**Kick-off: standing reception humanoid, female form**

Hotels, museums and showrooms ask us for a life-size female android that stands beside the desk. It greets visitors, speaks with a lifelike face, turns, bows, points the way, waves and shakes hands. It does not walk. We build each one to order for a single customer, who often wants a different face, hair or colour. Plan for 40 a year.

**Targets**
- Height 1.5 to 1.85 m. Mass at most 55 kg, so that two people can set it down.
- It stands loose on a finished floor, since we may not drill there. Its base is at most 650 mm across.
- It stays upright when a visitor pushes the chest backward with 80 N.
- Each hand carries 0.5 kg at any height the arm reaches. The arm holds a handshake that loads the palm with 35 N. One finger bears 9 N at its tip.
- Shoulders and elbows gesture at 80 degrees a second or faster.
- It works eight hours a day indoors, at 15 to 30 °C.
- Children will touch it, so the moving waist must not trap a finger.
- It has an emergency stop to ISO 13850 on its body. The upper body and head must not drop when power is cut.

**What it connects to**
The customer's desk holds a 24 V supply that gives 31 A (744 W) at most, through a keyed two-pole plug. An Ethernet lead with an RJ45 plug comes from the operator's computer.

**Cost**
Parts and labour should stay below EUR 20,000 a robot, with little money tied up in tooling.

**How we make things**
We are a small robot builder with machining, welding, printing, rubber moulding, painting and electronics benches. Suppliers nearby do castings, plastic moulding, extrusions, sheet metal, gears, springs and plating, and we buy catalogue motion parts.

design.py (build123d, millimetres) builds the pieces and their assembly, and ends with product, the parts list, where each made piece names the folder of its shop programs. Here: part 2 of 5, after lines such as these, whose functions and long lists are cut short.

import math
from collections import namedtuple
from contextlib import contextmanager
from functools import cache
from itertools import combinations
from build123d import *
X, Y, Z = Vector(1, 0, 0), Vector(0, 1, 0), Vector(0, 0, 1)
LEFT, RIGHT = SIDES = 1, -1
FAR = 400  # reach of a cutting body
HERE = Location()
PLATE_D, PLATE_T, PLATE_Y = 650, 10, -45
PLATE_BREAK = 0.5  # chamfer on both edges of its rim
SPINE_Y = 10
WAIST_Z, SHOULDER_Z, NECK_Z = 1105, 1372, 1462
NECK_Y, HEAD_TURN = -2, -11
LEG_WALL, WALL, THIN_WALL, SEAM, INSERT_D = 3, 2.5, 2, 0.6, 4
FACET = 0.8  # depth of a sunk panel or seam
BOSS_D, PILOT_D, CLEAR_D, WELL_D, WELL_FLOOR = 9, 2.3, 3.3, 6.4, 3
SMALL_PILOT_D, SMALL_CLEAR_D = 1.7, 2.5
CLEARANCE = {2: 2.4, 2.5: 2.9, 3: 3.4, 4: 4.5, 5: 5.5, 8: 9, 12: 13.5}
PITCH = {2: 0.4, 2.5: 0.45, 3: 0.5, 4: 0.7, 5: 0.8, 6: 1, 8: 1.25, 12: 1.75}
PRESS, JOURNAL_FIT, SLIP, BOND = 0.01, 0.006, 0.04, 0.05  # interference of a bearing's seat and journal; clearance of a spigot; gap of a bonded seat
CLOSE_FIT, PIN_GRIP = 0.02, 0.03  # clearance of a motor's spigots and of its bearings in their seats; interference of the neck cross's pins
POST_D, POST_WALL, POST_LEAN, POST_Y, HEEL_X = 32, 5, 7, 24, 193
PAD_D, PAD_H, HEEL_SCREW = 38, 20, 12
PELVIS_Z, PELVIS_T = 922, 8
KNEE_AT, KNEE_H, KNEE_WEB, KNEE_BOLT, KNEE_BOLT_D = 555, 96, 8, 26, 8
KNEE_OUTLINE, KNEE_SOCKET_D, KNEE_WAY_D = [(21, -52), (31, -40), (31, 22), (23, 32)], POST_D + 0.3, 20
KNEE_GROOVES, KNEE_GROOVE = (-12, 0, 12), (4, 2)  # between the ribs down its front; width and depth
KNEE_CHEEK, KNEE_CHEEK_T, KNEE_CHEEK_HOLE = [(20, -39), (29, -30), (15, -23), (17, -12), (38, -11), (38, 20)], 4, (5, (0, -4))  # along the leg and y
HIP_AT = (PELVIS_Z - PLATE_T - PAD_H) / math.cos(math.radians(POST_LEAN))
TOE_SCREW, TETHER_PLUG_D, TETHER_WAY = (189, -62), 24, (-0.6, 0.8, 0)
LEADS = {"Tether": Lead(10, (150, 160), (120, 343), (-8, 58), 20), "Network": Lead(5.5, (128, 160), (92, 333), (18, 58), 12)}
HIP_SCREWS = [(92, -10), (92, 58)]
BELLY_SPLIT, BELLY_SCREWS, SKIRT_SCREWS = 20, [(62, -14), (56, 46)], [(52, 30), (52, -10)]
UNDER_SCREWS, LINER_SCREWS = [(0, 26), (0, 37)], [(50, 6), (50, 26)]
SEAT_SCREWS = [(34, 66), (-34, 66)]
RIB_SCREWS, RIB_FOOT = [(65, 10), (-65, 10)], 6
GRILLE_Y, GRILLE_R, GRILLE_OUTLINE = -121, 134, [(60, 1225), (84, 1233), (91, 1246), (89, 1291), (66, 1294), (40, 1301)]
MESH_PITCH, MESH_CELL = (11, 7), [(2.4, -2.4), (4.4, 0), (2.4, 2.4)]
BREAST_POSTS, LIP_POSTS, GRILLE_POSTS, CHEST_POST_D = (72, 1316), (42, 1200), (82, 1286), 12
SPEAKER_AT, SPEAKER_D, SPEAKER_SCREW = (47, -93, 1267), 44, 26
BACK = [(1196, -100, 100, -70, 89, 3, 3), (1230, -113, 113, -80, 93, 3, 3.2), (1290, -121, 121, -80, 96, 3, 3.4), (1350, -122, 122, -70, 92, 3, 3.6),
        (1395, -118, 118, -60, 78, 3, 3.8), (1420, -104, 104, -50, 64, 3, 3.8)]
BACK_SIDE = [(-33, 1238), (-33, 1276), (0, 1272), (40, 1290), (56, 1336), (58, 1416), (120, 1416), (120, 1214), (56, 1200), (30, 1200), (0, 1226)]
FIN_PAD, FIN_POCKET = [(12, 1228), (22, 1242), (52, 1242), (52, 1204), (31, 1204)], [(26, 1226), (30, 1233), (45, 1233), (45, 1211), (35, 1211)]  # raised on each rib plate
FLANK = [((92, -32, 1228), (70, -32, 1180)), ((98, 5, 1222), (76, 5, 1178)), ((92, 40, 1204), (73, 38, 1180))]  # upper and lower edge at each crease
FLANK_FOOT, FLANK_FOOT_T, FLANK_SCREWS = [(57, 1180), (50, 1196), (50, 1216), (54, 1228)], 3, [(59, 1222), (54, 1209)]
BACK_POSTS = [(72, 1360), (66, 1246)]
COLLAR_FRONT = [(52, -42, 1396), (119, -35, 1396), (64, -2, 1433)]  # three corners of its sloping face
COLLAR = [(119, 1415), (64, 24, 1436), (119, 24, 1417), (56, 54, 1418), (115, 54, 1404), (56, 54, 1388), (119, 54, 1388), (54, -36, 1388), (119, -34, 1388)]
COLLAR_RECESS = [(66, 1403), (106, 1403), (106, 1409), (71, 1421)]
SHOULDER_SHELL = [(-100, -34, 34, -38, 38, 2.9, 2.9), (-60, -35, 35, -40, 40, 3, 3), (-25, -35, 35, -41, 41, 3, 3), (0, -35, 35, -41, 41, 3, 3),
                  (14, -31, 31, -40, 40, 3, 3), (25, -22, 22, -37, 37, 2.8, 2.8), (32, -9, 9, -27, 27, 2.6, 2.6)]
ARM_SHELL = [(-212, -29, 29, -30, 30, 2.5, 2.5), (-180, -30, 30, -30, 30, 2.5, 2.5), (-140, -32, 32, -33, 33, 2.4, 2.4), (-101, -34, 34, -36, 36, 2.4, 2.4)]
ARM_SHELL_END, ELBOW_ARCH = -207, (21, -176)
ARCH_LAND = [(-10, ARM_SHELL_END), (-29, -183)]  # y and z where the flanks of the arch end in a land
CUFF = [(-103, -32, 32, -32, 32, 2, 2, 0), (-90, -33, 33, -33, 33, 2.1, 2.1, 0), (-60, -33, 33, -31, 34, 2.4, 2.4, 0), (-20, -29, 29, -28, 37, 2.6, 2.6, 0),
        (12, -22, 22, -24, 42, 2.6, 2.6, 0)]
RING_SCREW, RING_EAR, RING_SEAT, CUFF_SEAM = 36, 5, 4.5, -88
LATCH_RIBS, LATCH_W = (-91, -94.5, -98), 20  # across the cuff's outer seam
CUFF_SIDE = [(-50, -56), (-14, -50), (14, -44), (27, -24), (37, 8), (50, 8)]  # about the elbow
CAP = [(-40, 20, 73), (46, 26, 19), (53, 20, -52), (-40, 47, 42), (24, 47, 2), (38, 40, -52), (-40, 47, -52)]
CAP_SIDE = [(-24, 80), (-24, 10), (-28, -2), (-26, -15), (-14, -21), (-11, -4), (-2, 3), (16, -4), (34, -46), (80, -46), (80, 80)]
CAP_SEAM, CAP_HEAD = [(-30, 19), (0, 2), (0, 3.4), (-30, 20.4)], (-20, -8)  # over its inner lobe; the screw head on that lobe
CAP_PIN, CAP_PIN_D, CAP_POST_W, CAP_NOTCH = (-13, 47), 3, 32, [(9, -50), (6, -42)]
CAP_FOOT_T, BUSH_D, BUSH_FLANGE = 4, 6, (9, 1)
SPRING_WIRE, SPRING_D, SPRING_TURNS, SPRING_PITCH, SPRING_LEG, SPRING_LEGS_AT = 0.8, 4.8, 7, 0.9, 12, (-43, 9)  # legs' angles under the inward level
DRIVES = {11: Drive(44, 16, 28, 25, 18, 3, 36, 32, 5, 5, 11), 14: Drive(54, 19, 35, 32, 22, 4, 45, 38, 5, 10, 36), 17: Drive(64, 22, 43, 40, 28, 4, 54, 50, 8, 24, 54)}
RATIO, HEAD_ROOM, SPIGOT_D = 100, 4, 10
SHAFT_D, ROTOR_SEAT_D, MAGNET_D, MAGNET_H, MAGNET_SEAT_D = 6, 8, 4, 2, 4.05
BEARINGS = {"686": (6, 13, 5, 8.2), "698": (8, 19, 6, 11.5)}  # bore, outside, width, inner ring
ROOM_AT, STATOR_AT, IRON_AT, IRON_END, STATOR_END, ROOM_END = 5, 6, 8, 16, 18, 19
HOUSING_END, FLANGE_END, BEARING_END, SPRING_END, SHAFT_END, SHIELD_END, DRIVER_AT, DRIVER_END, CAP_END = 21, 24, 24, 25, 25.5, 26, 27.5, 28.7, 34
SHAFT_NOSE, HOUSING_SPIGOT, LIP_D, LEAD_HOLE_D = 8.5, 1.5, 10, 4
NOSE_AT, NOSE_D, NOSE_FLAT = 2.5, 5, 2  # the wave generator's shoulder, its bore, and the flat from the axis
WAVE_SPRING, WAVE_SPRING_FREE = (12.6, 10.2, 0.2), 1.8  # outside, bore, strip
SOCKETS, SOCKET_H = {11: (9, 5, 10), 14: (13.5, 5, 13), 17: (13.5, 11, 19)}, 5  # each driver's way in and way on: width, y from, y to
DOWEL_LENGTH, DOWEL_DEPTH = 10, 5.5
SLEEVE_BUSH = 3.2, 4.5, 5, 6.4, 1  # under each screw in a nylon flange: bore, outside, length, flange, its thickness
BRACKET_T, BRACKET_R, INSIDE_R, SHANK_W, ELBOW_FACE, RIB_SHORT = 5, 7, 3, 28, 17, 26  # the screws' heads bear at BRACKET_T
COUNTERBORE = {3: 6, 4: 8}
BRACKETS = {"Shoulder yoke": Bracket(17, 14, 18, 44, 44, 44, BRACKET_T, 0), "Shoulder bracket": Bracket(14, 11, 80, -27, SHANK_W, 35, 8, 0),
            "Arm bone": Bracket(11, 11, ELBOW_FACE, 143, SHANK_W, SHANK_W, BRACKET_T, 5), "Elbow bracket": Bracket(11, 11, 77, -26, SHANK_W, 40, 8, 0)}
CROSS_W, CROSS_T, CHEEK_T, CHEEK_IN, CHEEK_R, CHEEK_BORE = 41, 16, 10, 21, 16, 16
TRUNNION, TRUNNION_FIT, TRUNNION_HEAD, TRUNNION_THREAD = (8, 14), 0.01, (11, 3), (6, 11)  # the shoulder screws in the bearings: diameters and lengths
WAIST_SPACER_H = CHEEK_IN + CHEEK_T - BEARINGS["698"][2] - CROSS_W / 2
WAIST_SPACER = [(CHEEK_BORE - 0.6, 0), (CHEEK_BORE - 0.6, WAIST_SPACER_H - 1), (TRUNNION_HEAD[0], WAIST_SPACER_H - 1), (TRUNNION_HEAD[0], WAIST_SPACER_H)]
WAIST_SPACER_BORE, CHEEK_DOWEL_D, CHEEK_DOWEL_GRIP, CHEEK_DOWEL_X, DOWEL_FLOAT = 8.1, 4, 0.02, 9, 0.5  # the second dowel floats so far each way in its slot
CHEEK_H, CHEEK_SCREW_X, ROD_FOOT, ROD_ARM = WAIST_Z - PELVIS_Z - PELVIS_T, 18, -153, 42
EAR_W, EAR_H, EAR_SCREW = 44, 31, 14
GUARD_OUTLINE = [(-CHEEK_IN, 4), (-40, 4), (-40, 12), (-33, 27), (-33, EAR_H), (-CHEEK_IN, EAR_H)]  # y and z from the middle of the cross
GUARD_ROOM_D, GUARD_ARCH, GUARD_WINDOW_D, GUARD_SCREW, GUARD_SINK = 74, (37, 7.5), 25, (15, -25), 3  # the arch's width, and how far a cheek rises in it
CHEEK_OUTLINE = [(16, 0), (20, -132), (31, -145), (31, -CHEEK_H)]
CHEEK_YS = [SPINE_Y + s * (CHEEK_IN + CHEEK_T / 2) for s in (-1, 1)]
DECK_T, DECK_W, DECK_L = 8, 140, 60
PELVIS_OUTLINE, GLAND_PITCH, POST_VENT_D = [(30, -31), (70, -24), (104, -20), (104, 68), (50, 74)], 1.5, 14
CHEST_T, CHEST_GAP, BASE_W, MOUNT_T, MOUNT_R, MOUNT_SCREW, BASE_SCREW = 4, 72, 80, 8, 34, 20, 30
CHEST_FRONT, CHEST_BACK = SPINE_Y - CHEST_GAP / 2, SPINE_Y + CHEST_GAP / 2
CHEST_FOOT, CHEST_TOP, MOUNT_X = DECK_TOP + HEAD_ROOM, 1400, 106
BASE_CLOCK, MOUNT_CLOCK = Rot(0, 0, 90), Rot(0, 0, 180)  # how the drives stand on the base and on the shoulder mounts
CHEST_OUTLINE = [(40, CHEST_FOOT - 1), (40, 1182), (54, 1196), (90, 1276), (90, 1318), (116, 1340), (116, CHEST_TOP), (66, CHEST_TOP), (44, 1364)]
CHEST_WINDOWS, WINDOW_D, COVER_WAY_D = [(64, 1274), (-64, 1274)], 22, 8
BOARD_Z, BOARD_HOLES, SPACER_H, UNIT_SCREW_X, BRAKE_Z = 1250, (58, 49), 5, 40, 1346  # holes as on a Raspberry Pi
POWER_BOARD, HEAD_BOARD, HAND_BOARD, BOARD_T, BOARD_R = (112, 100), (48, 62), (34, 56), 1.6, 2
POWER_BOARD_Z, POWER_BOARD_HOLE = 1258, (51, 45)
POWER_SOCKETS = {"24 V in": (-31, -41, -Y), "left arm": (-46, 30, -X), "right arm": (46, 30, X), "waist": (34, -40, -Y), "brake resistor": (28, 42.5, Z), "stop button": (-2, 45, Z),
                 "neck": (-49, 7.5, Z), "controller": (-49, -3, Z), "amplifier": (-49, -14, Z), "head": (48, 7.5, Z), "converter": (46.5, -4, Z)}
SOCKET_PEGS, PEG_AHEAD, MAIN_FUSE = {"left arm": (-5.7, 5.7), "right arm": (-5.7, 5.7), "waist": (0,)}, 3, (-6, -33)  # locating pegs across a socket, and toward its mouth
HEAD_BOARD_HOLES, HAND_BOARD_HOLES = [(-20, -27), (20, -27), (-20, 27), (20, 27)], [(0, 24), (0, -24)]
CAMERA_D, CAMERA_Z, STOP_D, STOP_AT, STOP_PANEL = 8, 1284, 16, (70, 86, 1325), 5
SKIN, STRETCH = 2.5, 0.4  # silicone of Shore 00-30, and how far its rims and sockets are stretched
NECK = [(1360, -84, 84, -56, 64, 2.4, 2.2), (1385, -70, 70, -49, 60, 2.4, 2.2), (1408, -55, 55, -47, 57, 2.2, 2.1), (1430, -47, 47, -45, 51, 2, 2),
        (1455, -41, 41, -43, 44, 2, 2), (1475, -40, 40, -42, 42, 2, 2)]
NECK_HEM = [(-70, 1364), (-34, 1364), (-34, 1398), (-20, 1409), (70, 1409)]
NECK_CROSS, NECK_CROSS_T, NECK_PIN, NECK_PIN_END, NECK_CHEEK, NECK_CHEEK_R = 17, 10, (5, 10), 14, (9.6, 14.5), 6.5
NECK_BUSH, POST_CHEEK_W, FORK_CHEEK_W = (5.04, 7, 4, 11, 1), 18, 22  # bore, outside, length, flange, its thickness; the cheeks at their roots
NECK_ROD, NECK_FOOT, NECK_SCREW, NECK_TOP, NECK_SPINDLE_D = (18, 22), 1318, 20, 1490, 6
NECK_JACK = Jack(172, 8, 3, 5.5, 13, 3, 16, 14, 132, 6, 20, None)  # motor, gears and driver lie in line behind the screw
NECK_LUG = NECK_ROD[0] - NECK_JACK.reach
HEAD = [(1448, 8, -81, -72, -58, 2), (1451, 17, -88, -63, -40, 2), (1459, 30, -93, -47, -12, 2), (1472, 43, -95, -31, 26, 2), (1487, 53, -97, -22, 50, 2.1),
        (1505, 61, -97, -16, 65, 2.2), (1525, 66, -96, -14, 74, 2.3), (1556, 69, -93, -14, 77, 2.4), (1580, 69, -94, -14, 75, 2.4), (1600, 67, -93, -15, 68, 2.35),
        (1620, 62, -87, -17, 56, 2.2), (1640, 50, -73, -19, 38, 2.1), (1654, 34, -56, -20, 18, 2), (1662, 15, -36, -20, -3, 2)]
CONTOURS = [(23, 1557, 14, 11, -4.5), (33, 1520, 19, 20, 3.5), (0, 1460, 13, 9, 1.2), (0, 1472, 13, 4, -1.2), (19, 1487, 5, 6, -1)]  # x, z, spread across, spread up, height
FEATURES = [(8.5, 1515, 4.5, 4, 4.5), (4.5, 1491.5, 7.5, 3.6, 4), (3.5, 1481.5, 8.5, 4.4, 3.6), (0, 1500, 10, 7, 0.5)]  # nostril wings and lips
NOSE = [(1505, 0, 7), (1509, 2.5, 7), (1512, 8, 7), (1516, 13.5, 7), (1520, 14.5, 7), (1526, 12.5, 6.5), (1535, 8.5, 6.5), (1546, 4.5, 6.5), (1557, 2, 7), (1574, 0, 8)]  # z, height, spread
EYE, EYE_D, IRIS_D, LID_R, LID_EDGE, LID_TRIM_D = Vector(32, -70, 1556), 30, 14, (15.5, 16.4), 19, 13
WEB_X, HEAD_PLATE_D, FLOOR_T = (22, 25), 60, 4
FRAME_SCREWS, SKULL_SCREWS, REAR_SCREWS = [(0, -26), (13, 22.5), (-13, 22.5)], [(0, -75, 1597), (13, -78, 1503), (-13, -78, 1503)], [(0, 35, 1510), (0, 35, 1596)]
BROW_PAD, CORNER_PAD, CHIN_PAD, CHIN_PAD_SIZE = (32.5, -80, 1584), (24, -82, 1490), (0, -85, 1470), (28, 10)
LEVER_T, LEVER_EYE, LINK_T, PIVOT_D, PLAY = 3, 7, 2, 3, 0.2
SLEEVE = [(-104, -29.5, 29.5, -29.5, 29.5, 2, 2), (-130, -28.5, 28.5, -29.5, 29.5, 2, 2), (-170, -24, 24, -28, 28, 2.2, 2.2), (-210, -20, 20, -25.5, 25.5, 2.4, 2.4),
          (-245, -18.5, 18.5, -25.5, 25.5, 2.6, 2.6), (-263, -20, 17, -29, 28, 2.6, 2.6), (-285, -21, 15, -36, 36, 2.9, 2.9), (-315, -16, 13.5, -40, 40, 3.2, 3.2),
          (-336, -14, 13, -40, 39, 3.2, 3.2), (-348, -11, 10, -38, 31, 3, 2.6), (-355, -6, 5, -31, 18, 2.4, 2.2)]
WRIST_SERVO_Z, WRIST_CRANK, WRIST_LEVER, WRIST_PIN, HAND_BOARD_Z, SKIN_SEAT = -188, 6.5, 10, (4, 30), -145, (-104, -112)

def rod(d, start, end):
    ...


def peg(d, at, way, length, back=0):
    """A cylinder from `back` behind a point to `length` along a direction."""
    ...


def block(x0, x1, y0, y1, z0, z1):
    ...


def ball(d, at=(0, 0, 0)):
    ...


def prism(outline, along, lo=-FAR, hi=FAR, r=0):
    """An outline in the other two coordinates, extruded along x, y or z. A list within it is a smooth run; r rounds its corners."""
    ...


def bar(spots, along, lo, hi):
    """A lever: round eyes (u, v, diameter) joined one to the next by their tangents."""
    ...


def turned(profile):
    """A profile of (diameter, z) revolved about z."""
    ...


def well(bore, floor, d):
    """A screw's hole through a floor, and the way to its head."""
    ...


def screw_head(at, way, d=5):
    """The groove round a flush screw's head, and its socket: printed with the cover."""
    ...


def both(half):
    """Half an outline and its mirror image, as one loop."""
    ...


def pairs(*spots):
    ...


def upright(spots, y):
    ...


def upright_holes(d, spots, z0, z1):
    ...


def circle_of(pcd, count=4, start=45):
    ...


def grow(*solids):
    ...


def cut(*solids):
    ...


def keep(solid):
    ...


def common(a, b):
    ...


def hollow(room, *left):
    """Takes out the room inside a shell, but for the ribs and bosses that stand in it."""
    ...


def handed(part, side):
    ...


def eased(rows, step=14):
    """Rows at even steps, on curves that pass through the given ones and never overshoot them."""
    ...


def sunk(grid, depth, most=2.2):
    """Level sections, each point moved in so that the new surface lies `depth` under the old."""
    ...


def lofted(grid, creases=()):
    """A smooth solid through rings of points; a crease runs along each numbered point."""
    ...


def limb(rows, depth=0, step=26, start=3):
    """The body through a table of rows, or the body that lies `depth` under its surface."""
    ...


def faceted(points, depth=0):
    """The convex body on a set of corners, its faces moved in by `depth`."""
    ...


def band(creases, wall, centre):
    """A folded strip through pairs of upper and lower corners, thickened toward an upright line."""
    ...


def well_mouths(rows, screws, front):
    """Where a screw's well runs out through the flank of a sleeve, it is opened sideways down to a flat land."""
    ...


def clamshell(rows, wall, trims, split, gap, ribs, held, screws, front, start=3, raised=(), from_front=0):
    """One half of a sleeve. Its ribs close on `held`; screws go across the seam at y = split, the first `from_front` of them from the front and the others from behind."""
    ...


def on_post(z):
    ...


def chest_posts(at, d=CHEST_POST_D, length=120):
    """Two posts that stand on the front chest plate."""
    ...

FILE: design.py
def make_grille():
    """Honeycomb insert, open before the loudspeakers that it carries; the chest camera looks through it."""
    arc = lambda back: peg(2 * (GRILLE_R - back), (0, GRILLE_Y + GRILLE_R, 1200), Z, 120)
    across, up = MESH_PITCH
    x, y, z = SPEAKER_AT
    spots = [(across * (i + j % 2 / 2), 1238 + up * j) for i in range(-8, 8) for j in range(9)]
    cells = {(u, w): [(u + du, w + dw) for du, dw in both(MESH_CELL)] for u, w in spots if (u / 80) ** 2 + ((w - 1250) / 48) ** 2 < 1 and math.hypot(u, w - CAMERA_Z) > 11}
    baffles = [bar([(s * x, z - SPEAKER_SCREW, 8), (s * x, z, SPEAKER_D + 2), (s * x, z + SPEAKER_SCREW, 8)], "y", -FAR, y).cut(peg(SPEAKER_D - 3, (s * x, 0, z), -Y, FAR)) for s in SIDES]
    with BuildPart() as grille:
        add(arc(0))
        keep(prism(both(GRILLE_OUTLINE), "y", -FAR, CHEST_FRONT - CHEST_T))
        hollow(arc(WALL), *baffles, *chest_posts(GRILLE_POSTS), peg(13, (0, GRILLE_Y - 1, CAMERA_Z), Y, 10))
        for through in (True, False):
            holes = Compound([prism(cell, "y", -FAR, y) for (u, w), cell in cells.items() if (math.hypot(abs(u) - x, w - z) < SPEAKER_D / 2 - 5) == through])
            cut(holes if through else holes.cut(arc(1.2)))
        cut(peg(CAMERA_D + PLAY, (0, -FAR, CAMERA_Z), Y, FAR), *chest_posts(GRILLE_POSTS, PILOT_D, 11), *(peg(SMALL_PILOT_D, (s * x, y, z + t * SPEAKER_SCREW), -Y, 6) for s in SIDES for t in SIDES))
    return grille.part


def make_back_cover():
    """Back and the rib plates under the arms."""
    posts = upright(pairs(*BACK_POSTS), CHEST_BACK + CHEST_T)
    with BuildPart() as cover:
        add(limb(BACK))
        grow(common(limb(BACK, -2.5), prism(FIN_PAD, "x", r=2).cut(prism(FIN_POCKET, "x", r=2))))
        keep(prism(BACK_SIDE, "x", r=3).fuse(*(peg(BOSS_D + 1, at, Y, 60) for at in posts)))
        cut(*(Plane(at, z_dir=Y) * well(CLEARANCE[3], 4, WELL_D) for at in posts),
            peg(STOP_D + 0.3, STOP_AT, -Y, 20), peg(24, STOP_AT, Y, 20), *(block(-30, 30, 70, 120, z, z + 3) for z in range(1226, 1282, 9)))  # stop button and vents
        hollow(limb(BACK, WALL), *(peg(BOSS_D + 1, at, Y, 60) for at in posts), peg(28, STOP_AT, Y, 20, STOP_PANEL))
    return cover.part


@cache
def make_flank_cover(side=LEFT):
    """Between the rib plate and the rib belt; its foot lies on the front chest plate."""
    if side == RIGHT:
        return handed(make_flank_cover(LEFT), side)
    face = CHEST_FRONT - CHEST_T
    with BuildPart() as cover:
        add(band(FLANK, 3, (0, SPINE_Y)))
        grow(prism([*((x + 0.5, z) for x, _, z in FLANK[0]), *FLANK_FOOT], "y", face - FLANK_FOOT_T, face))
        cut(*(peg(CLEARANCE[3], at, -Y, FLANK_FOOT_T) for at in upright(FLANK_SCREWS, face)))
    return cover.part


@cache
def make_collar_plate(side=LEFT):
    if side == RIGHT:
        return handed(make_collar_plate(LEFT), side)
    seat, (x, z) = Vector(MOUNT_X + MOUNT_T / 2, SPINE_Y, SHOULDER_Z + MOUNT_R), COLLAR[0]
    a, b, c = map(Vector, COLLAR_FRONT)
    slope = Plane(a, z_dir=(b - a).cross(c - a))
    corners = [a, b, c, slope.intersect(Axis((x, 0, z), Y)), *COLLAR[1:]]
    with BuildPart() as collar:
        add(faceted(corners))
        cut(common(prism(COLLAR_RECESS, "y", -FAR, 0, r=2), slope * block(-FAR, FAR, -FAR, FAR, -2, 2)))
        cut(faceted(corners, 4).cut(peg(BOSS_D, seat, Z, 30)), block(0, FAR, -FAR, FAR, 1300, a.Z + 0.5))
        cut(block(0, FAR, CHEST_FRONT - CHEST_T - 0.5, FAR, 1300, CHEST_TOP + 0.5), prism([(-27, 1390), (-27, 1398), (-18.5, seat.Z), (38.5, seat.Z), (47, 1398), (47, 1390)], "x", MOUNT_X - 0.5, FAR))
        cut(Pos(seat) * well(CLEARANCE[3], 4, WELL_D), peg(DRIVES[17].d + 1, (MOUNT_X, SPINE_Y, SHOULDER_Z), -X, DRIVES[17].gear + FLANGE_END + 3))
    return collar.part


# ---------------------------------------------------------------- Arm shells
SHOULDER_SCREWS, SHOULDER_RIB = [(27.5, 0, -76), (-27.5, 0, -76), (28, 0, -36)], -76
ARM_SCREWS, ARM_RIBS = [(26.6, 0, -112), (-22, 0, -112), (6.5, 0, -166)], (-112, -166)
CUFF_SCREWS, CUFF_RIB = [(-26.6, 0, -70), (23, 0, -92)], -70


@cache
def make_shoulder_shell(front, side=LEFT):
    if side == RIGHT:
        return handed(make_shoulder_shell(front, LEFT), side)
    held = [peg(DRIVES[11].d, (0, 0, 0), -Z, 86), block(-15, 15, -35.5, -15, -89, 0), peg(10, (-17, 22, 0), -Z, 90)]
    trims = [prism([(-60, -52), (-22, -44), (0, 0), (44, 26), (44, 60), (-60, 60)], "y", -26, 34)]  # open to the yoke
    trims += well_mouths(SHOULDER_SHELL, SHOULDER_SCREWS[:1] if front else SHOULDER_SCREWS[1:], front)
    ribs = [SHOULDER_RIB, SHOULDER_SHELL[-1][0]]  # the upper one keeps the crown as thick as the wall
    return clamshell(SHOULDER_SHELL, THIN_WALL, trims, 0, SEAM, ribs, held, SHOULDER_SCREWS, front, 12, from_front=1)


@cache
def make_arm_shell(front, side=LEFT):
    if side == RIGHT:
        return handed(make_arm_shell(front, LEFT), side)
    half, top = ELBOW_ARCH
    held = [block(ELBOW_FACE - BRACKETS["Arm bone"].rib, ELBOW_FACE + BRACKET_T, -SHANK_W / 2, SHANK_W / 2, -FAR, 0), bar([(-7, -8, 16), (-7, 12, 16)], "z", -FAR, 0)]
    trims = [block(-FAR, FAR, -FAR, FAR, -FAR, ARM_SHELL_END), prism([[(-half - 5, -215), (-half, top - 14), (0, top), (half, top - 14), (half + 5, -215)]], "y", -FAR, 0)]
    if front:
        trims += [prism([*ARCH_LAND, (-FAR, ARCH_LAND[-1][1]), (-FAR, ARM_SHELL_END)], "x"), *well_mouths(ARM_SHELL, ARM_SCREWS[:1], front)]
    return clamshell(ARM_SHELL, THIN_WALL, trims, 0, SEAM, ARM_RIBS, held, ARM_SCREWS, front, 12, from_front=1)


@cache
def make_cuff_shell(front, side=LEFT):
    if side == RIGHT:
        return handed(make_cuff_shell(front, LEFT), side)
    held = [peg(DRIVES[11].d, (0, 0, 0), -Z, 83), peg(34, (0, 0, -80), -Z, 40), peg(8, (-15, -20, 0), -Z, 90)]
    trims = [prism([*CUFF_SIDE, (50, 30), (-50, 30)], "x"), block(13, FAR, -SHANK_W / 2 - 0.6, SHANK_W / 2 + 0.6, -86, 0)]  # the elbow bracket lies in its slot
    trims.append(block(-FAR, FAR, -FAR, FAR, CUFF_SEAM - 1, CUFF_SEAM).cut(limb(CUFF, 0.5, start=12)))  # seam round the wrist end
    trims += [] if front else well_mouths(CUFF, CUFF_SCREWS, front)
    latch = [prism([(31.5, -LATCH_W / 2), (35, 1 - LATCH_W / 2), (35, LATCH_W / 2 - 1), (31.5, LATCH_W / 2), (28, 0)], "z", z - 1.2, z + 1.2) for z in LATCH_RIBS]
    return clamshell(CUFF, THIN_WALL, trims, 0, SEAM, [CUFF_RIB], held, CUFF_SCREWS, front, 12, latch)


def make_cuff_ring():
    """Half of the ring that clamps the skin on the forearm frame, squeezing it by a fifth."""
    top, foot = SKIN_SEAT
    bore, middle = 2 * SLEEVE[0][2] - 0.4, (top + foot) / 2
    with BuildPart() as half:
        add(rod(bore + 6, (0, 0, top), (0, 0, foot)))
        grow(bar([(-RING_SCREW, middle, top - foot), (RING_SCREW, middle, top - foot)], "x", 0, RING_EAR))
        cut(peg(bore, (0, 0, 0), -Z, FAR), block(-FAR, SEAM, -FAR, FAR, -FAR, FAR))
        cut(peg(SMALL_CLEAR_D, (0, RING_SCREW, middle), X, 30), peg(4.8, (RING_SEAT, RING_SCREW, middle), X, 30), peg(SMALL_PILOT_D, (0, -RING_SCREW, middle), X, 30))
    return half.part


def make_shoulder_cap():
    """Faceted cap, the same on both sides; it hangs on a pin and rides on the arm."""
    corners = [(x, s * y, z) for x, y, z in CAP for s in SIDES]
    pin = (CAP_PIN[0], 0, CAP_PIN[1])
    with BuildPart() as cap:
        add(faceted(corners))
        fillet([e for e in cap.edges() if e.center().X > -39 and e.center().Z > -51], 5)
        cut(faceted(corners, WALL))
        grow(common(peg(9, pin, Y, 60, 60), faceted(corners, 1)).cut(peg(12, pin, Y, CAP_POST_W / 2 + 0.3, CAP_POST_W / 2 + 0.3)))
        keep(prism(CAP_SIDE, "y", r=3))
        cut(peg(CAP_PIN_D + 0.25, pin, Y, 60, 60), prism(both(CAP_NOTCH), "x", 0, FAR))
        for s in SIDES:
            face = s * CAP[-1][1]
            cut(prism(CAP_SEAM, "y", face - FACET, face + FACET), *screw_head((CAP_HEAD[0], face, CAP_HEAD[1]), Y * s))
    return cap.part


FLOOR_SCREWS = [(HEEL_SCREW, pairs((HEEL_X, POST_Y))), (3, pairs(TOE_SCREW))]
CLIP_SCREWS = [lead.clip for lead in LEADS.values()]


def make_floor_plate():
    with BuildPart() as plate:
        with BuildSketch(), Locations((0, PLATE_Y)):
            Circle(PLATE_D / 2)
        extrude(amount=PLATE_T)
        chamfer(plate.edges().filter_by(GeomType.CIRCLE), PLATE_BREAK)
        cut(*(Pos(spot) * countersunk(d, PLATE_T) for d, spots in FLOOR_SCREWS for spot in spots), *upright_holes(4, CLIP_SCREWS, 0, PLATE_T))
    return plate.part


def sink_d(d):
    return 2.24 * d + 0.2


def countersunk(d, depth):
    """Hole for an ISO 10642 screw whose head lies at z = 0."""
    head, hole = sink_d(d), CLEARANCE[d]
    return turned([(0, 0), (head, 0), (hole, (head - hole) / 2), (hole, depth), (0, depth)])


def make_heel_pad():
    with BuildPart() as pad:
        add(turned([(HEEL_SCREW, 0), (PAD_D - 1, 0), (PAD_D, 0.5), (PAD_D, PAD_H), (HEEL_SCREW, PAD_H)]))
    return pad.part


def make_post(thigh):
    """Tube along the leg, from the knee's middle; its far end is mitred level."""
    end = HIP_AT - KNEE_AT if thigh else -KNEE_AT
    with BuildPart() as post:
        with BuildSketch(Plane.XY.offset(math.copysign(KNEE_WEB / 2, end))):
            Circle(POST_D / 2)
            Circle(POST_D / 2 - POST_WALL, mode=Mode.SUBTRACT)
        extrude(amount=end * 1.1)
        lean = math.radians(POST_LEAN)
        split(bisect_by=Plane((0, 0, end), z_dir=(math.sin(lean), 0, math.cos(lean))), keep=Keep.BOTTOM if thigh else Keep.TOP)
        cut(peg(CLEARANCE[KNEE_BOLT_D], (0, 0, math.copysign(KNEE_BOLT, end)), X, POST_D, POST_D))
    return post.part


def make_knee_block():
    """Each post stands on the web; a cross bolt keeps it in, and a set screw from behind takes up its play."""
    floor, front, (wide, deep) = (KNEE_WEB - KNEE_H) / 2, KNEE_OUTLINE[0][1], KNEE_GROOVE
    with BuildPart() as knee:
        with BuildSketch():
            Polygon(*both(KNEE_OUTLINE), align=None)
        extrude(amount=KNEE_H / 2, both=True)
        for s in SIDES:
            cut(Pos(0, 0, s * KNEE_H / 2) * Rot(90 - s * 90, 0, 0) * turned([(0, 0), (KNEE_SOCKET_D + 1, 0), (KNEE_SOCKET_D, -0.5), (KNEE_SOCKET_D, floor), (0, floor)]))
            cut(peg(CLEARANCE[KNEE_BOLT_D], (0, 0, s * KNEE_BOLT), X, 50, 50), peg(KNEE_BOLT_D, (0, 0, s * KNEE_BOLT), Y, 50))
        cut(peg(KNEE_WAY_D, (0, 0, 0), Z, KNEE_H, KNEE_H))
        cut(*(block(x - wide / 2, x + wide / 2, front, front + deep, -KNEE_H, KNEE_H) for x in KNEE_GROOVES))
    return knee.part


def make_knee_cheek():
    """Bright plate on each side of the knee, under both cross bolts; its x runs along the leg."""
    d, spot = KNEE_CHEEK_HOLE
    with BuildPart() as cheek:
        with BuildSketch() as outline:
            Polygon(*both(KNEE_CHEEK), align=None)
            fillet(outline.vertices(), 3)
        extrude(amount=KNEE_CHEEK_T)
        drilled([(CLEARANCE[KNEE_BOLT_D], pairs((KNEE_BOLT, 0))), (d, [spot])], KNEE_CHEEK_T)
    return cheek.part


PELVIS_TAPPED = [*UNDER_SCREWS, *SEAT_SCREWS, *pairs(*HIP_SCREWS, *LINER_SCREWS)]
CHEEK_SCREWS = [(s * CHEEK_SCREW_X, y) for y in CHEEK_YS for s in SIDES]
DOWEL_HOLES, DOWEL_SLOTS = ([(s * CHEEK_DOWEL_X, y) for y in CHEEK_YS] for s in SIDES)  # a hole places each cheek, and a slot sets it in line
DOWEL_SEAT_D = CHEEK_DOWEL_D + CLOSE_FIT
PELVIS_HOLES = [(CLEAR_D, pairs(*BELLY_SCREWS)), (CLEARANCE[5], CHEEK_SCREWS)]
POST_VENTS = [(s * on_post(PELVIS_Z), POST_Y) for s in SIDES]


def make_pelvis_plate():
    with BuildPart() as plate:
        with BuildSketch() as outline:
            Polygon(*both(PELVIS_OUTLINE), align=None)
            fillet(outline.vertices(), 6)
        extrude(amount=PELVIS_T)
        drilled([*PELVIS_HOLES, (4, PELVIS_TAPPED), *((lead.thread, [lead.gland]) for lead in LEADS.values()), (POST_VENT_D, POST_VENTS),
                 (DOWEL_SEAT_D, DOWEL_HOLES)], PELVIS_T)
        with BuildSketch(), Locations(*DOWEL_SLOTS):
            SlotCenterToCenter(2 * DOWEL_FLOAT, DOWEL_SEAT_D)
        extrude(amount=PELVIS_T, mode=Mode.SUBTRACT)
    return plate.part


# ---------------------------------------------------------------- Waist and chest frame
def tapped(d, at, way, depth):
    """A blind thread: the major diameter as far as the tap goes, then the core drill and its point."""
    core = d - PITCH[d]
    end = depth + 2 * PITCH[d]
    return Plane(at, z_dir=way) * turned([(0, 0), (d, 0), (d, depth), (core, depth), (core, end), (0, end + 0.3 * core)])


def pin_hole(d, at, way, depth):
    """A blind reamed hole, with the drill's lead and point behind it."""
    return Plane(at, z_dir=way) * turned([(0, 0), (d, 0), (d, depth + 0.6), (0, depth + 0.6 + 0.3 * d)])

def bearing_seat(size, top):
    outside, width = BEARINGS[size][1] - PRESS, BEARINGS[size][2]
    return turned([(0, -1), (CHEEK_BORE, -1), (CHEEK_BORE, top - width), (outside, top - width), (outside, top - 0.4), (outside + 0.8, top), (0, top)])


CHEEK_HOLES = [(5, (s * CHEEK_SCREW_X, -CHEEK_H, CHEEK_T / 2), (0, 1, 0), 12) for s in SIDES] + [(5, (s * CHEEK_OUTLINE[-1][0], ROD_FOOT, CHEEK_T / 2), (-s, 0, 0), 12) for s in SIDES]
CHEEK_PINS = [(CHEEK_DOWEL_D - CHEEK_DOWEL_GRIP, (s * CHEEK_DOWEL_X, -CHEEK_H, CHEEK_T / 2), (0, 1, 0), DOWEL_DEPTH) for s in SIDES]


def make_waist_cheek():
    with BuildPart() as cheek:
        with BuildSketch() as outline:
            Polygon(*both(CHEEK_OUTLINE), align=None)
            fillet([v for v in outline.vertices() if abs(v.Y - CHEEK_OUTLINE[1][1]) < 1e-3], 10)
            Circle(CHEEK_R)
        extrude(amount=CHEEK_T)
        cut(bearing_seat("698", CHEEK_T), *(tapped(*hole) for hole in CHEEK_HOLES), *(pin_hole(*hole) for hole in CHEEK_PINS))
    return cheek.part


def ear_holes():
    return [(4, (s * EAR_SCREW, EAR_H, CHEEK_T / 2), (0, -1, 0), 10) for s in SIDES]


def make_waist_ear(side=LEFT):
    """Hangs under the deck: the pitch bearing, and an arm for the actuator's ball."""
    if side == RIGHT:
        return handed(make_waist_ear(LEFT), side)
    with BuildPart() as ear:
        add(bar([(0, 0, 2 * CHEEK_R), (-ROD_ARM, 0, 16), (4 - EAR_W / 2, EAR_H - 4, 8), (EAR_W / 2 - 4, EAR_H - 4, 8), (0, 0, 2 * CHEEK_R)], "z", 0, CHEEK_T))
        grow(prism([(0, 0), (-ROD_ARM, 0), (4 - EAR_W / 2, EAR_H - 4), (EAR_W / 2 - 4, EAR_H - 4)], "z", 0, CHEEK_T))
        cut(bearing_seat("698", CHEEK_T), peg(5, (-ROD_ARM, 0, 0), Z, CHEEK_T), *(tapped(*hole) for hole in ear_holes()))
    return ear.part


# Width, thickness, and the diameter and depth of the seat in each face
CROSSES = {"waist": (CROSS_W, CROSS_T, TRUNNION[0], TRUNNION[1] - CHEEK_IN - CHEEK_T + CROSS_W / 2),
           "neck": (NECK_CROSS, NECK_CROSS_T, NECK_PIN[0] - PIN_GRIP, NECK_PIN[1] - NECK_PIN_END + NECK_CROSS / 2)}
CROSS_TAP_DEPTH = CROSSES["waist"][-1] + TRUNNION_THREAD[1] + 1.5


def cross_faces(width):
    return [(Vector(x, y), Vector(-x, -y).normalized()) for x, y in circle_of(width, start=0)]


def make_cross(where):
    width, thick, seat, depth = CROSSES[where]
    with BuildPart() as cross:
        with BuildSketch() as outline:
            Rectangle(width, width)
            chamfer(outline.vertices(), round(width / 5))
        extrude(amount=thick / 2, both=True)
        cut(*(pin_hole(seat, at, way, depth) for at, way in cross_faces(width)))
        if where == "waist":  # drilled through, and tapped behind each seat
            thread = TRUNNION_THREAD[0]
            cut(*(peg(thread, at, way, CROSS_TAP_DEPTH) for at, way in cross_faces(width)))
            cut(*(peg(thread - PITCH[thread], (0, 0, 0), way, width, width) for way in (X, Y)))
    return cross.part


def make_waist_spacer():
    """Between the cross and a bearing's inner ring. Its collar keeps it near the middle of the bore until the screw comes."""
    with BuildPart() as spacer:
        add(turned([(WAIST_SPACER_BORE, 0), *WAIST_SPACER, (WAIST_SPACER_BORE, WAIST_SPACER_H)]))
    return spacer.part


def flange_holes(size):
    """Where a drive's output is screwed on: (diameter, places) of its spigot, its screws and its dowel."""
    drive = DRIVES[size]
    return [(SPIGOT_D, [(0, 0)]), (CLEARANCE[drive.out_screw], circle_of(drive.out_pcd)), (drive.out_screw, [(0, drive.out_pcd / 2)])]


def nylon_flange_holes():
    """The same in printed nylon, where each screw stands in a steel sleeve."""
    (spigot, middle), (_, screws), (dowel, spot) = flange_holes(11)
    return [(spigot + 0.15, middle), (SLEEVE_BUSH[1] + BOND, screws), (dowel + BOND, spot)]


def case_holes(size):
    drive = DRIVES[size]
    return [(drive.pilot, [(0, 0)]), (CLEARANCE[3], circle_of(drive.case_pcd)), (3, [(0, drive.case_pcd / 2)])]


def drilled(holes, thick, place=HERE):
    cut(*(place * hole for d, spots in holes for hole in upright_holes(d, spots, 0, thick)))


DECK_SCREWS = [(s * (CHEEK_IN + CHEEK_T / 2), t * EAR_SCREW) for s in SIDES for t in SIDES]
GUARD_SCREWS = [(x, s * y) for x, y in pairs(GUARD_SCREW) for s in SIDES]
DECK_TAPPED, DECK_CLEAR = ([(x, y - SPINE_Y) for x, y in spots] for spots in (RIB_SCREWS, pairs(*SKIRT_SCREWS)))


def make_waist_guard():
    """Hood under the deck, between the ears, over a cheek's head. Its room is a ball about the cross,
    so no gap at its rim or its window opens beyond 6 mm however the waist leans."""
    (wide, rise), half = GUARD_ARCH, CHEEK_IN - 0.3
    with BuildPart() as guard:
        add(prism(GUARD_OUTLINE, "x", -half, half))
        cut(common(ball(GUARD_ROOM_D), bar([(0, 0, wide), (0, rise, wide)], "y", -FAR, 0)), peg(GUARD_WINDOW_D, (0, 0, 0), -Y, FAR))
        cut(*upright_holes(PILOT_D, pairs(GUARD_SCREW), EAR_H - 9, EAR_H))
    return guard.part


def make_waist_deck():
    with BuildPart() as deck:
        with BuildSketch():
            RectangleRounded(DECK_W, DECK_L, 12)
        extrude(amount=DECK_T)
        drilled([*flange_holes(17), (3, DECK_TAPPED), (CLEARANCE[3], DECK_CLEAR + GUARD_SCREWS)], DECK_T)
        cut(*upright_holes(COUNTERBORE[3], GUARD_SCREWS, DECK_T - GUARD_SINK, DECK_T))
        cut(*(Pos(x, y, DECK_T) * Rot(180, 0, 0) * countersunk(4, DECK_T) for x, y in DECK_SCREWS))
    return deck.part


def edge_holes(reach):
    return [(4, (s * reach, t * CHEST_GAP / 2, MOUNT_T / 2), (0, -t, 0), 9.5) for s in SIDES for t in SIDES]


def make_chest_base():
    with BuildPart() as base:
        Box(BASE_W, CHEST_GAP, MOUNT_T, align=(Align.CENTER, Align.CENTER, Align.MIN))
        drilled(case_holes(17), MOUNT_T, BASE_CLOCK)
        cut(*(tapped(*hole) for hole in edge_holes(BASE_SCREW)))
    return base.part


MOUNT_HOLES = [(d, (y, x, z), (v, u, w), depth) for d, (x, y, z), (u, v, w), depth in edge_holes(MOUNT_SCREW)] + [(3, (0, MOUNT_R, MOUNT_T / 2), (0, -1, 0), 7.5)]


def make_shoulder_mount():
    with BuildPart() as mount:
        with BuildSketch() as outline:
            Rectangle(CHEST_GAP, 2 * MOUNT_R)
            chamfer(outline.vertices(), 8)
        extrude(amount=MOUNT_T)
        drilled(case_holes(17), MOUNT_T, MOUNT_CLOCK)
        cut(*(tapped(*hole) for hole in MOUNT_HOLES))
    return mount.part


FRAME_BOLTS = pairs((BASE_SCREW, CHEST_FOOT + MOUNT_T / 2), *((MOUNT_X + MOUNT_T / 2, SHOULDER_Z + s * MOUNT_SCREW) for s in SIDES))
CONTROLLER_HOLES = pairs(*((BOARD_HOLES[0] / 2, s * BOARD_HOLES[1] / 2) for s in SIDES))
POWER_BOARD_HOLES = pairs(*((POWER_BOARD_HOLE[0], s * POWER_BOARD_HOLE[1]) for s in SIDES))


def chest_tapped(front):
    if front:
        return [*((x, BOARD_Z + y) for x, y in CONTROLLER_HOLES), *pairs((UNIT_SCREW_X, BOARD_Z), *FLANK_SCREWS)]
    return [*((x, POWER_BOARD_Z + y) for x, y in POWER_BOARD_HOLES), *pairs(*BACK_POSTS, (UNIT_SCREW_X, BOARD_Z), (UNIT_SCREW_X, BRAKE_Z))]


def make_chest_plate(front):
    """Front or back of the chest frame; its y is the height above the floor. The front covers' screws and their driver pass through the back one."""
    with BuildPart() as plate:
        with BuildSketch() as outline:
            Polygon(*both(CHEST_OUTLINE), align=None)
            fillet(outline.vertices(), 3)
        extrude(amount=CHEST_T)
        drilled([(CLEARANCE[4], FRAME_BOLTS), (CLEAR_D, pairs((NECK_SCREW, NECK_FOOT))), (CLEAR_D if front else COVER_WAY_D, pairs(BREAST_POSTS, LIP_POSTS, GRILLE_POSTS)),
                 (3, chest_tapped(front)), (WINDOW_D, CHEST_WINDOWS)], CHEST_T)
    return plate.part


def make_board(size, *holes):
    with BuildPart() as board:
        with BuildSketch():
            RectangleRounded(*size, BOARD_R)
        extrude(amount=BOARD_T)
        drilled(holes, BOARD_T)
    return board.part


def make_power_board():
    pegs = [Vector(x, y) + way * PEG_AHEAD + Z.cross(way) * aside for name, (x, y, way) in POWER_SOCKETS.items() for aside in SOCKET_PEGS.get(name, ())]
    return make_board(POWER_BOARD, (3.2, POWER_BOARD_HOLES), (3, [(at.X, at.Y) for at in pegs]), (2.4, [MAIN_FUSE]))


def make_head_board():
    return make_board(HEAD_BOARD, (2.7, HEAD_BOARD_HOLES))


def make_hand_board():
    return make_board(HAND_BOARD, (2.7, HAND_BOARD_HOLES))


# ---------------------------------------------------------------- Joint drive: z = 0 is the face of the reducer's case, the output points up
def tie_screws(size):
    return circle_of(DRIVES[size].d - 6, 3, 270)


def cap_d(size):
    return DRIVES[size].d - 11


def cap_screws(size):
    return circle_of(cap_d(size) - 10, 2, 0)


def standout(size):
    return DRIVES[size].plate + HEAD_ROOM


def housing_spigot(size):
    return DRIVES[size].out + 1


def housing_bore(size):
    """From the rear: the stator's seat, the step that its iron stands on, and the front bearing's seat."""
    stator, seat = DRIVES[size].stator, BEARINGS["686"][1] + CLOSE_FIT
    return [(stator + 0.8, -HOUSING_END), (stator, 0.4 - HOUSING_END), (stator, -IRON_AT), (stator - 2, -IRON_AT), (stator - 2, -ROOM_AT), (seat + 0.6, -ROOM_AT), (seat, 0.3 - ROOM_AT),
            (seat, 0), (LIP_D, 0)]


def make_motor_housing(size):
    d, spigot = DRIVES[size].d, housing_spigot(size) - CLOSE_FIT
    with BuildPart() as housing:
        add(turned([(LIP_D, HOUSING_SPIGOT), (spigot - 0.6, HOUSING_SPIGOT), (spigot, HOUSING_SPIGOT - 0.3), (spigot, 0), (d, 0), (d, -HOUSING_END), *housing_bore(size)]))
        cut(*upright_holes(CLEARANCE[2.5], tie_screws(size), -HOUSING_END, 0))
    return housing.part


def lead_hole(size):
    return 0, -(cap_d(size) / 2 - 5)


def shield_bore():
    """The rear bearing slides in it, on a wave spring."""
    seat = BEARINGS["686"][1] + CLOSE_FIT
    return [(seat + 0.6, -ROOM_END), (seat, -ROOM_END - 0.3), (seat, -SPRING_END), (LIP_D, -SPRING_END)]


def make_end_shield(size):
    d, spigot = DRIVES[size].d, DRIVES[size].stator - CLOSE_FIT
    with BuildPart() as shield:
        add(turned([(spigot - 0.6, -ROOM_END), (spigot, -ROOM_END - 0.3), (spigot, -HOUSING_END), (d, -HOUSING_END), (d, -FLANGE_END), (cap_d(size), -FLANGE_END),
                    (cap_d(size), -SHIELD_END), (LIP_D, -SHIELD_END), *reversed(shield_bore())]))
        for d, spots in ((CLEARANCE[2.5], tie_screws(size)), (2, cap_screws(size)), (LEAD_HOLE_D, [lead_hole(size)])):
            cut(*upright_holes(d, spots, -SHIELD_END, -ROOM_END))
    return shield.part


def make_wave_spring():
    """Drawn as it sits, between the rear bearing's outer ring and the shield's lip."""
    outside, bore, strip = WAVE_SPRING
    rise = SPRING_END - BEARING_END - strip
    wave = [(outside * k / 8, rise * (1 - math.cos(math.pi * k / 4)) / 2 - SPRING_END) for k in range(-6, 7)]
    with BuildPart() as spring:
        add(turned([(bore, -SHIELD_END), (outside, -SHIELD_END), (outside, -ROOM_END), (bore, -ROOM_END)]))
        keep(prism([wave, [(x, z + strip) for x, z in reversed(wave)]], "y", -outside, outside))
    return spring.part


def shaft_front():
    """From the nose, on which the wave generator slips up to its shoulder, to the front bearing's."""
    nose, journal = NOSE_D - CLOSE_FIT, SHAFT_D + JOURNAL_FIT
    return [(nose - 0.6, SHAFT_NOSE), (nose, SHAFT_NOSE - 0.3), (nose, NOSE_AT), (journal - 0.3, NOSE_AT), (journal, NOSE_AT - 0.5), (journal, -ROOM_AT)]


def make_rotor_shaft():
    journal = SHAFT_D + JOURNAL_FIT
    with BuildPart() as shaft:
        add(turned([(0, SHAFT_NOSE), *shaft_front(), (ROTOR_SEAT_D, -ROOM_AT), (ROTOR_SEAT_D, -ROOM_END),
                    (journal, -ROOM_END), (journal, 0.3 - SHAFT_END), (journal - 0.6, -SHAFT_END), (0, -SHAFT_END)]))
        cut(peg(MAGNET_SEAT_D, (0, 0, -SHAFT_END), Z, MAGNET_H), block(NOSE_FLAT - CLOSE_FIT, NOSE_D, -NOSE_D, NOSE_D, NOSE_AT, SHAFT_NOSE))
    return shaft.part


def make_drive_cap(size):
    d, (width, near, _) = cap_d(size), SOCKETS[size]
    with BuildPart() as cap:
        add(turned([(d, -SHIELD_END), (d, 1 - CAP_END), (d - 2, -CAP_END), (0, -CAP_END), (0, 1.5 - CAP_END), (d - 3, 1.5 - CAP_END), (d - 3, -SHIELD_END)]))
        grow(*upright_holes(7.6, cap_screws(size), 1 - CAP_END, -DRIVER_END))
        cut(*upright_holes(CLEARANCE[2], cap_screws(size), -CAP_END, 0))
        cut(*upright_holes(4.2, cap_screws(size), -CAP_END, 2 - CAP_END), block(-width - 1, width + 1, near - 0.5, d, -CAP_END, 0))  # notch for the two plugs
    return cap.part


def make_reducer_case(size):
    drive, recess = DRIVES[size], housing_spigot(size)
    with BuildPart() as case:
        add(turned([(drive.out + 0.1, 2 - drive.gear), (recess, 2 - drive.gear), (recess, -drive.gear), (drive.d, -drive.gear), (drive.d, 0), (drive.pilot - SLIP, 0),
                    (drive.pilot - SLIP, 2.6), (drive.pilot - 0.8, 3), (drive.out + 0.1, 3)]))
        cut(*upright_holes(3, circle_of(drive.case_pcd), -6.5, 0), *upright_holes(2.5, tie_screws(size), -drive.gear, 9 - drive.gear))
        cut(*upright_holes(*case_holes(size)[2], -DOWEL_DEPTH, 0))
    return case.part


def make_reducer_output(size):
    """Output flange, inner race and flexspline."""
    drive, face = DRIVES[size], standout(size)
    with BuildPart() as output:
        add(turned([(0, face + 2), (SPIGOT_D - 0.8, face + 2), (SPIGOT_D - SLIP, face + 1.6), (SPIGOT_D - SLIP, face), (drive.out, face), (drive.out, 2 - drive.gear),
                    (drive.out - 1.2, 2 - drive.gear), (drive.out - 1.2, -3), (0, -3)]))
        cut(*upright_holes(drive.out_screw, circle_of(drive.out_pcd), face - 9, face), *upright_holes(*flange_holes(size)[2], face - DOWEL_DEPTH, face))
    return output.part


def ring(outside, bore, z0, z1):
    with BuildPart() as part:
        add(turned([(bore, z0), (outside, z0), (outside, z1), (bore, z1)]))
    return part.part


def make_wave_generator(size):
    with BuildPart() as generator:
        with BuildSketch(Plane.XY.offset(NOSE_AT)):
            Circle((DRIVES[size].out - 1.4) / 2)
        extrude(amount=SHAFT_NOSE - NOSE_AT)
        cut(peg(NOSE_D, (0, 0, 0), Z, SHAFT_NOSE).cut(block(NOSE_FLAT, NOSE_D, -NOSE_D, NOSE_D, 0, SHAFT_NOSE)))
    return generator.part


def rotor_d(size):
    return round(0.58 * DRIVES[size].stator)


def make_stator(size):
    """The iron, and the winding's end turns on both its faces."""
    d, bore = DRIVES[size].stator, rotor_d(size) + 0.8
    with BuildPart() as stator:
        add(turned([(bore, -IRON_END), (d - SLIP, -IRON_END), (d - SLIP, -IRON_AT), (bore, -IRON_AT)]))
        grow(turned([(bore + 1, -STATOR_END), (d - 4, -STATOR_END), (d - 4, -STATOR_AT), (bore + 1, -STATOR_AT)]))
    return stator.part


def make_rotor(size):
    return ring(rotor_d(size), ROTOR_SEAT_D + SLIP, 1.5 - STATOR_END, -1.5 - STATOR_AT)


def phase_socket(size):
    return lead_hole(size)[1] + 4


def make_driver(size):
    """Driver board on two soldered spacers: encoder chip, power stage, a notch and a socket for the motor's leads, and two keyed sockets for the bus."""
    r, (width, near, far) = cap_d(size) / 2 - 1.7, SOCKETS[size]
    with BuildPart() as driver:
        add(rod(2 * r, (0, 0, -DRIVER_AT), (0, 0, -DRIVER_END)))
        grow(*upright_holes(4, cap_screws(size), -DRIVER_AT, -SHIELD_END), block(-2.5, 2.5, -2.5, 2.5, -DRIVER_AT, 1 - DRIVER_AT), block(-4.5, 4.5, -2.5, 3, -DRIVER_END, -DRIVER_END - 1.5))
        grow(block(-4.5, 4.5, phase_socket(size), phase_socket(size) + 4, -DRIVER_END, -DRIVER_END - 3.5))
        grow(*(block(s * 0.5, s * (width + 0.5), near, far, -DRIVER_END, -DRIVER_END - SOCKET_H) for s in SIDES))
        cut(*upright_holes(2.2, cap_screws(size), -CAP_END, 0), block(-3, 3, -r - 1, lead_hole(size)[1] + 3, -DRIVER_AT, -DRIVER_END))
    return driver.part


# ---------------------------------------------------------------- Arm brackets
def case_face(kind):
    """Where the next drive's case sits on a bracket."""
    return Plane((0, BRACKETS[kind].reach, BRACKETS[kind].offset), x_dir=X, z_dir=Y).location


def counterbores(kind):
    """(diameter, places) for the heads on the flange and on the case."""
    driver, driven = (DRIVES[size] for size in BRACKETS[kind][:2])
    return (COUNTERBORE[driver.out_screw], circle_of(driver.out_pcd)), (COUNTERBORE[3], circle_of(driven.case_pcd))


def make_bracket(kind):
    """An angle from one drive's output flange (z = 0) to the next drive's case, with a fillet in its corner."""
    driver, driven, reach, offset, width, disc, thick, rib = BRACKETS[kind]
    legs = (HERE, disc, reach + thick), (case_face(kind), DRIVES[driven].d, offset if offset > 0 else offset - thick)
    corners = [Vector(0, reach - rib, thick if offset > 0 else 0), Vector(0, reach, offset - RIB_SHORT)]
    with BuildPart() as bracket:
        for place, d, length in legs:
            with BuildSketch(Plane(place)) as leg:
                Circle(d / 2)
                with Locations((0, length / 2)):
                    Rectangle(width, abs(length))
                if d > width:
                    fillet([v for v in leg.vertices() if abs(abs(v.X) - width / 2) < 1e-3 and abs(v.Y) < d / 2], BRACKET_R)
            extrude(amount=thick)
        if rib:
            grow(block(-width / 2, width / 2, reach - rib, reach, 0, offset - RIB_SHORT))
        fillet([edge for edge in bracket.edges().filter_by(Axis.X) if any((edge.center() - at).length < 1e-3 for at in corners)], INSIDE_R)
        for (place, _, _), holes, heads in zip(legs, (flange_holes(driver), case_holes(driven)), counterbores(kind)):
            drilled(holes, thick + 1, place)
            if thick > BRACKET_T:
                drilled([heads], thick - BRACKET_T, place * Pos(0, 0, BRACKET_T))
    return bracket.part


CAP_FOOT = BRACKET_T - BRACKETS["Shoulder yoke"].offset


def cap_bushes():
    return [(CAP_FOOT, y, z) for y, z in circle_of(DRIVES[17].out_pcd)[:2]]


def spring_line():
    """The middle of the cap spring's wire, about its pin: the leg under the cap, the coil, the leg on the post."""
    upper, lower = (math.radians(a) for a in SPRING_LEGS_AT)
    sweep_, count = 2 * math.pi * SPRING_TURNS + math.pi + upper - lower, 12 * SPRING_TURNS + 4
    turns = [sweep_ * k / count for k in range(count + 1)]
    coil = [Vector(SPRING_D / 2 * math.sin(a - upper), SPRING_PITCH * (a - sweep_ / 2) / 2 / math.pi, SPRING_D / 2 * math.cos(a - upper)) for a in turns]
    leg = lambda a: Vector(-math.cos(a), 0, -math.sin(a)) * SPRING_LEG
    return [coil[0] + leg(upper), coil[0]], coil, [coil[-1], coil[-1] + leg(lower)]


def make_cap_spring():
    """Keeps the cap on the arm when the arm is raised; its legs stand 70 degrees wider when free."""
    upper, coil, lower = spring_line()
    with BuildPart() as spring:
        with BuildLine() as line:
            Line(*upper)
            Spline(*coil, tangents=[(b - a).normalized() for a, b in (upper, lower)], tangent_scalars=(1, 1))
            Line(*lower)
        with BuildSketch(Plane(upper[0], z_dir=upper[1] - upper[0])) as wire_:
            Circle(SPRING_WIRE / 2)
        sweep(wire_.sketch, line.wire())
    return spring.part


def make_cap_post():
    """Stands on the yoke, on steel bushes under two of its screws, and carries the shoulder cap's pin and spring."""
    (x, z), foot, slot = CAP_PIN, CAP_FOOT, (SPRING_TURNS + 2) * SPRING_PITCH / 2 + PLAY
    with BuildPart() as post:
        add(block(foot, foot + CAP_FOOT_T, -15, 15, 5, 24))
        grow(prism([(foot, 22.5), (foot + 5, 22.5), (foot + 9, 32), (x + 1, z - 3.5), (x - 2, z + 3), (foot + 4, 45), (foot, 38)], "y", -8, 8))
        grow(peg(9, (x, 0, z), Y, CAP_POST_W / 2, CAP_POST_W / 2))
        cut(peg(CAP_PIN_D + BOND, (x, 0, z), Y, 30, 30), *(peg(BUSH_D + PLAY, at, X, CAP_FOOT_T) for at in cap_bushes()))
        cut(block(x - SPRING_LEG - 2, 0, -slot, slot, z + spring_line()[-1][-1].Z - SPRING_WIRE / 2 + 0.1, FAR))
    return post.part


# ---------------------------------------------------------------- Neck
def neck_joints(way, spindle):
    """Seats for the two bushes on an axis, and for the spindle that carries the actuators' balls."""
    cut(peg(NECK_BUSH[1] + BOND, (0, 0, 0), way, NECK_CHEEK[1], NECK_CHEEK[1]), peg(NECK_SPINDLE_D + BOND, spindle, X, NECK_LUG, NECK_LUG))


def neck_cheeks(along, root, width):
    """Two eyes, each widening to its root."""
    inner, outer = NECK_CHEEK
    for s in SIDES:
        grow(bar([(0, 0, 2 * NECK_CHEEK_R)], along, s * inner, s * outer), prism(both([(NECK_CHEEK_R - 0.1, 0), (width / 2, root)]), along, s * inner, s * outer))


def make_neck_post():
    """From between the chest plates up to the cross, which is its origin; a ring on it carries the neck skin."""
    outer, half, top = NECK_CHEEK[1], POST_CHEEK_W / 2, -17
    foot, front, back, tail = NECK_FOOT - NECK_Z, CHEST_FRONT - NECK_Y, CHEST_BACK - NECK_Y, (NECK_ROD[1], -NECK_JACK.length)
    hem, down = NECK_HEM[-1][1] - NECK_Z, Pos(0, -NECK_Y, -NECK_Z)
    with BuildPart() as post:
        add(prism(both([(outer, -half), (outer, half)]), "z", foot, top, r=1))
        neck_cheeks("x", top, POST_CHEEK_W - 2)
        grow(block(-half, half, front, back, foot - 6, foot + 6), *(block(-NECK_SCREW - 5, NECK_SCREW + 5, y, y + t * 11, foot - 6, foot + 6) for y, t in ((front, 1), (back, -1))))
        grow(prism([(half, foot), (back - 11, foot), (tail[0] + 5, tail[1]), (tail[0] - 5, tail[1])], "x", -half, half), peg(12, (0, *tail), X, NECK_LUG, NECK_LUG))
        collar = common(down * neck_skin(SKIN - STRETCH), block(-FAR, FAR, -FAR, FAR, hem + 1, hem + 7))
        grow(collar.cut(prism(both([(20, -36), (39, -24), (41, 22), (24, 41)]), "z", r=8).cut(block(-FAR, FAR, -4, 4, -FAR, FAR))))
        neck_joints(X, (0, *tail))
        cut(prism(both([(outer - 4, -5.5), (outer - 4, 5.5)]), "z", foot - 7, -30, r=2))
        cut(*(peg(PILOT_D, (s * NECK_SCREW, y, foot), Y, 11, 11) for s in SIDES for y in (front, back)))
    return post.part


def make_neck_fork():
    """Under the head's yaw drive: the roll bearings, and two lugs for the actuators' spindle."""
    top = NECK_TOP - NECK_Z
    with BuildPart() as fork:
        add(prism(both([(NECK_LUG, -NECK_CHEEK[1]), (NECK_LUG, NECK_ROD[1])]), "z", top - BRACKET_T, top, r=1.5))
        neck_cheeks("y", top - BRACKET_T, FORK_CHEEK_W)
        grow(*(bar([(NECK_ROD[1], 0, 12), (15.5, top - 6, 10)], "x", s * 4, s * NECK_LUG) for s in SIDES))
        neck_joints(Y, (0, NECK_ROD[1], 0))
        drilled(nylon_flange_holes(), BRACKET_T, Pos(0, 0, top - BRACKET_T))
    return fork.part


def make_head_plate():
    with BuildPart() as plate:
        Cylinder(HEAD_PLATE_D / 2, DRIVES[11].plate, align=(Align.CENTER, Align.CENTER, Align.MIN))
        drilled([*case_holes(11), (3, FRAME_SCREWS)], DRIVES[11].plate)
    return plate.part


@cache
def neck_skin(depth=0):
    return limb(NECK, depth, 12)


def neck_trim():
    return prism([*NECK_HEM, (70, 1500), (-70, 1500)], "x", -62, 62)


def make_neck_skin():
    with BuildPart() as skin:
        add(neck_skin())
        keep(neck_trim())
        hollow(neck_skin(SKIN))
    return skin.part


# ---------------------------------------------------------------- Head
def between(rows, z):
    k = min(max(sum(row[0] <= z for row in rows), 1), len(rows) - 1)
    t = (z - rows[k - 1][0]) / (rows[k][0] - rows[k - 1][0])
    return [a + (b - a) * t for a, b in zip(rows[k - 1], rows[k])]


def swell(table, x, z):
    return sum(height * math.exp(-((x - s * u) / wide) ** 2 - ((z - w) / tall) ** 2) for u, w, wide, tall, height in table for s in (SIDES if u else (1,)))


def head_ring(row, count, contours=True):
    z, half, front, mid, back, full = row
    turns = [math.pi / 2 * (0.45 * u + 0.55 * u ** 3) for u in (k / count for k in range(-count, count + 1))]
    rear = round(count * 0.7)
    turns += [math.pi / 2 + math.pi * k / rear for k in range(1, rear)]
    ring = []
    for a in turns[-2:] + turns[:-2]:
        s, c = math.sin(a), math.cos(a)
        r = (abs(s) ** full + c ** full) ** (-1 / full) if c > 0 else 1
        x, y = half * s * r, mid - (mid - front if c > 0 else back - mid) * c * r
        ring.append(Vector(x, y - (swell(CONTOURS, x, z) if contours and c > 0 else 0), z))
    return ring


@cache
def head(depth=0, contours=True):
    """The head without nose and lips, or what lies `depth` under it."""
    grid = sunk([head_ring(row, 12, contours) for row in eased(HEAD, 8)], depth)
    return lofted([ring for ring in grid if HEAD[0][0] + depth <= ring[0].Z + 0.01 and ring[0].Z - 0.01 <= HEAD[-1][0] - depth])


@cache
def face():
    """The sculpted outside: nose, lips and the swell of the lids."""
    rows, nose, grid = eased(HEAD, 1), eased(NOSE, 0.5), []
    heights = [1448, 1449, 1450.5, 1452.5, 1455, 1458, 1461, 1464, 1467, *range(1470, 1576, 2), 1577, 1581, 1586, *range(1592, 1650, 7), 1653, 1657, 1660, 1662]
    for z in heights:
        ring = []
        for p in head_ring(between(rows, z), 26):
            y = p.Y
            if y < -40:
                y -= swell(FEATURES, p.X, z)
                if NOSE[0][0] < z < NOSE[-1][0]:
                    _, height, spread = between(nose, z)
                    y -= height * math.exp(-(p.X / spread) ** 2)
                off = math.hypot(abs(p.X) - EYE.X, z - EYE.Z)
                lid = EYE.Y - LID_R[1] - 2 + off ** 2 / 34 + (off / 16) ** 6
                y = min(y, lid) - max(4 - abs(y - lid), 0) ** 2 / 16
            ring.append(Vector(p.X, y, z))
        grid.append(ring)
    return lofted(grid)


def eye_centre(side):
    return Vector(side * EYE.X, EYE.Y, EYE.Z)


def pads():
    return [Vector(s * x, y, z) for x, y, z in (BROW_PAD, CORNER_PAD) for s in SIDES]


def chin_pad(play=0):
    """The skin's flat pad, which is buttoned on the jaw under the ledge that bears the teeth."""
    (_, y, z), (wide, tall) = CHIN_PAD, CHIN_PAD_SIZE
    return prism(both([(wide / 2 + play, z - tall / 2 - play), (wide / 2 + play, z + tall / 2 + play)]), "y", y - 30, y, r=3)
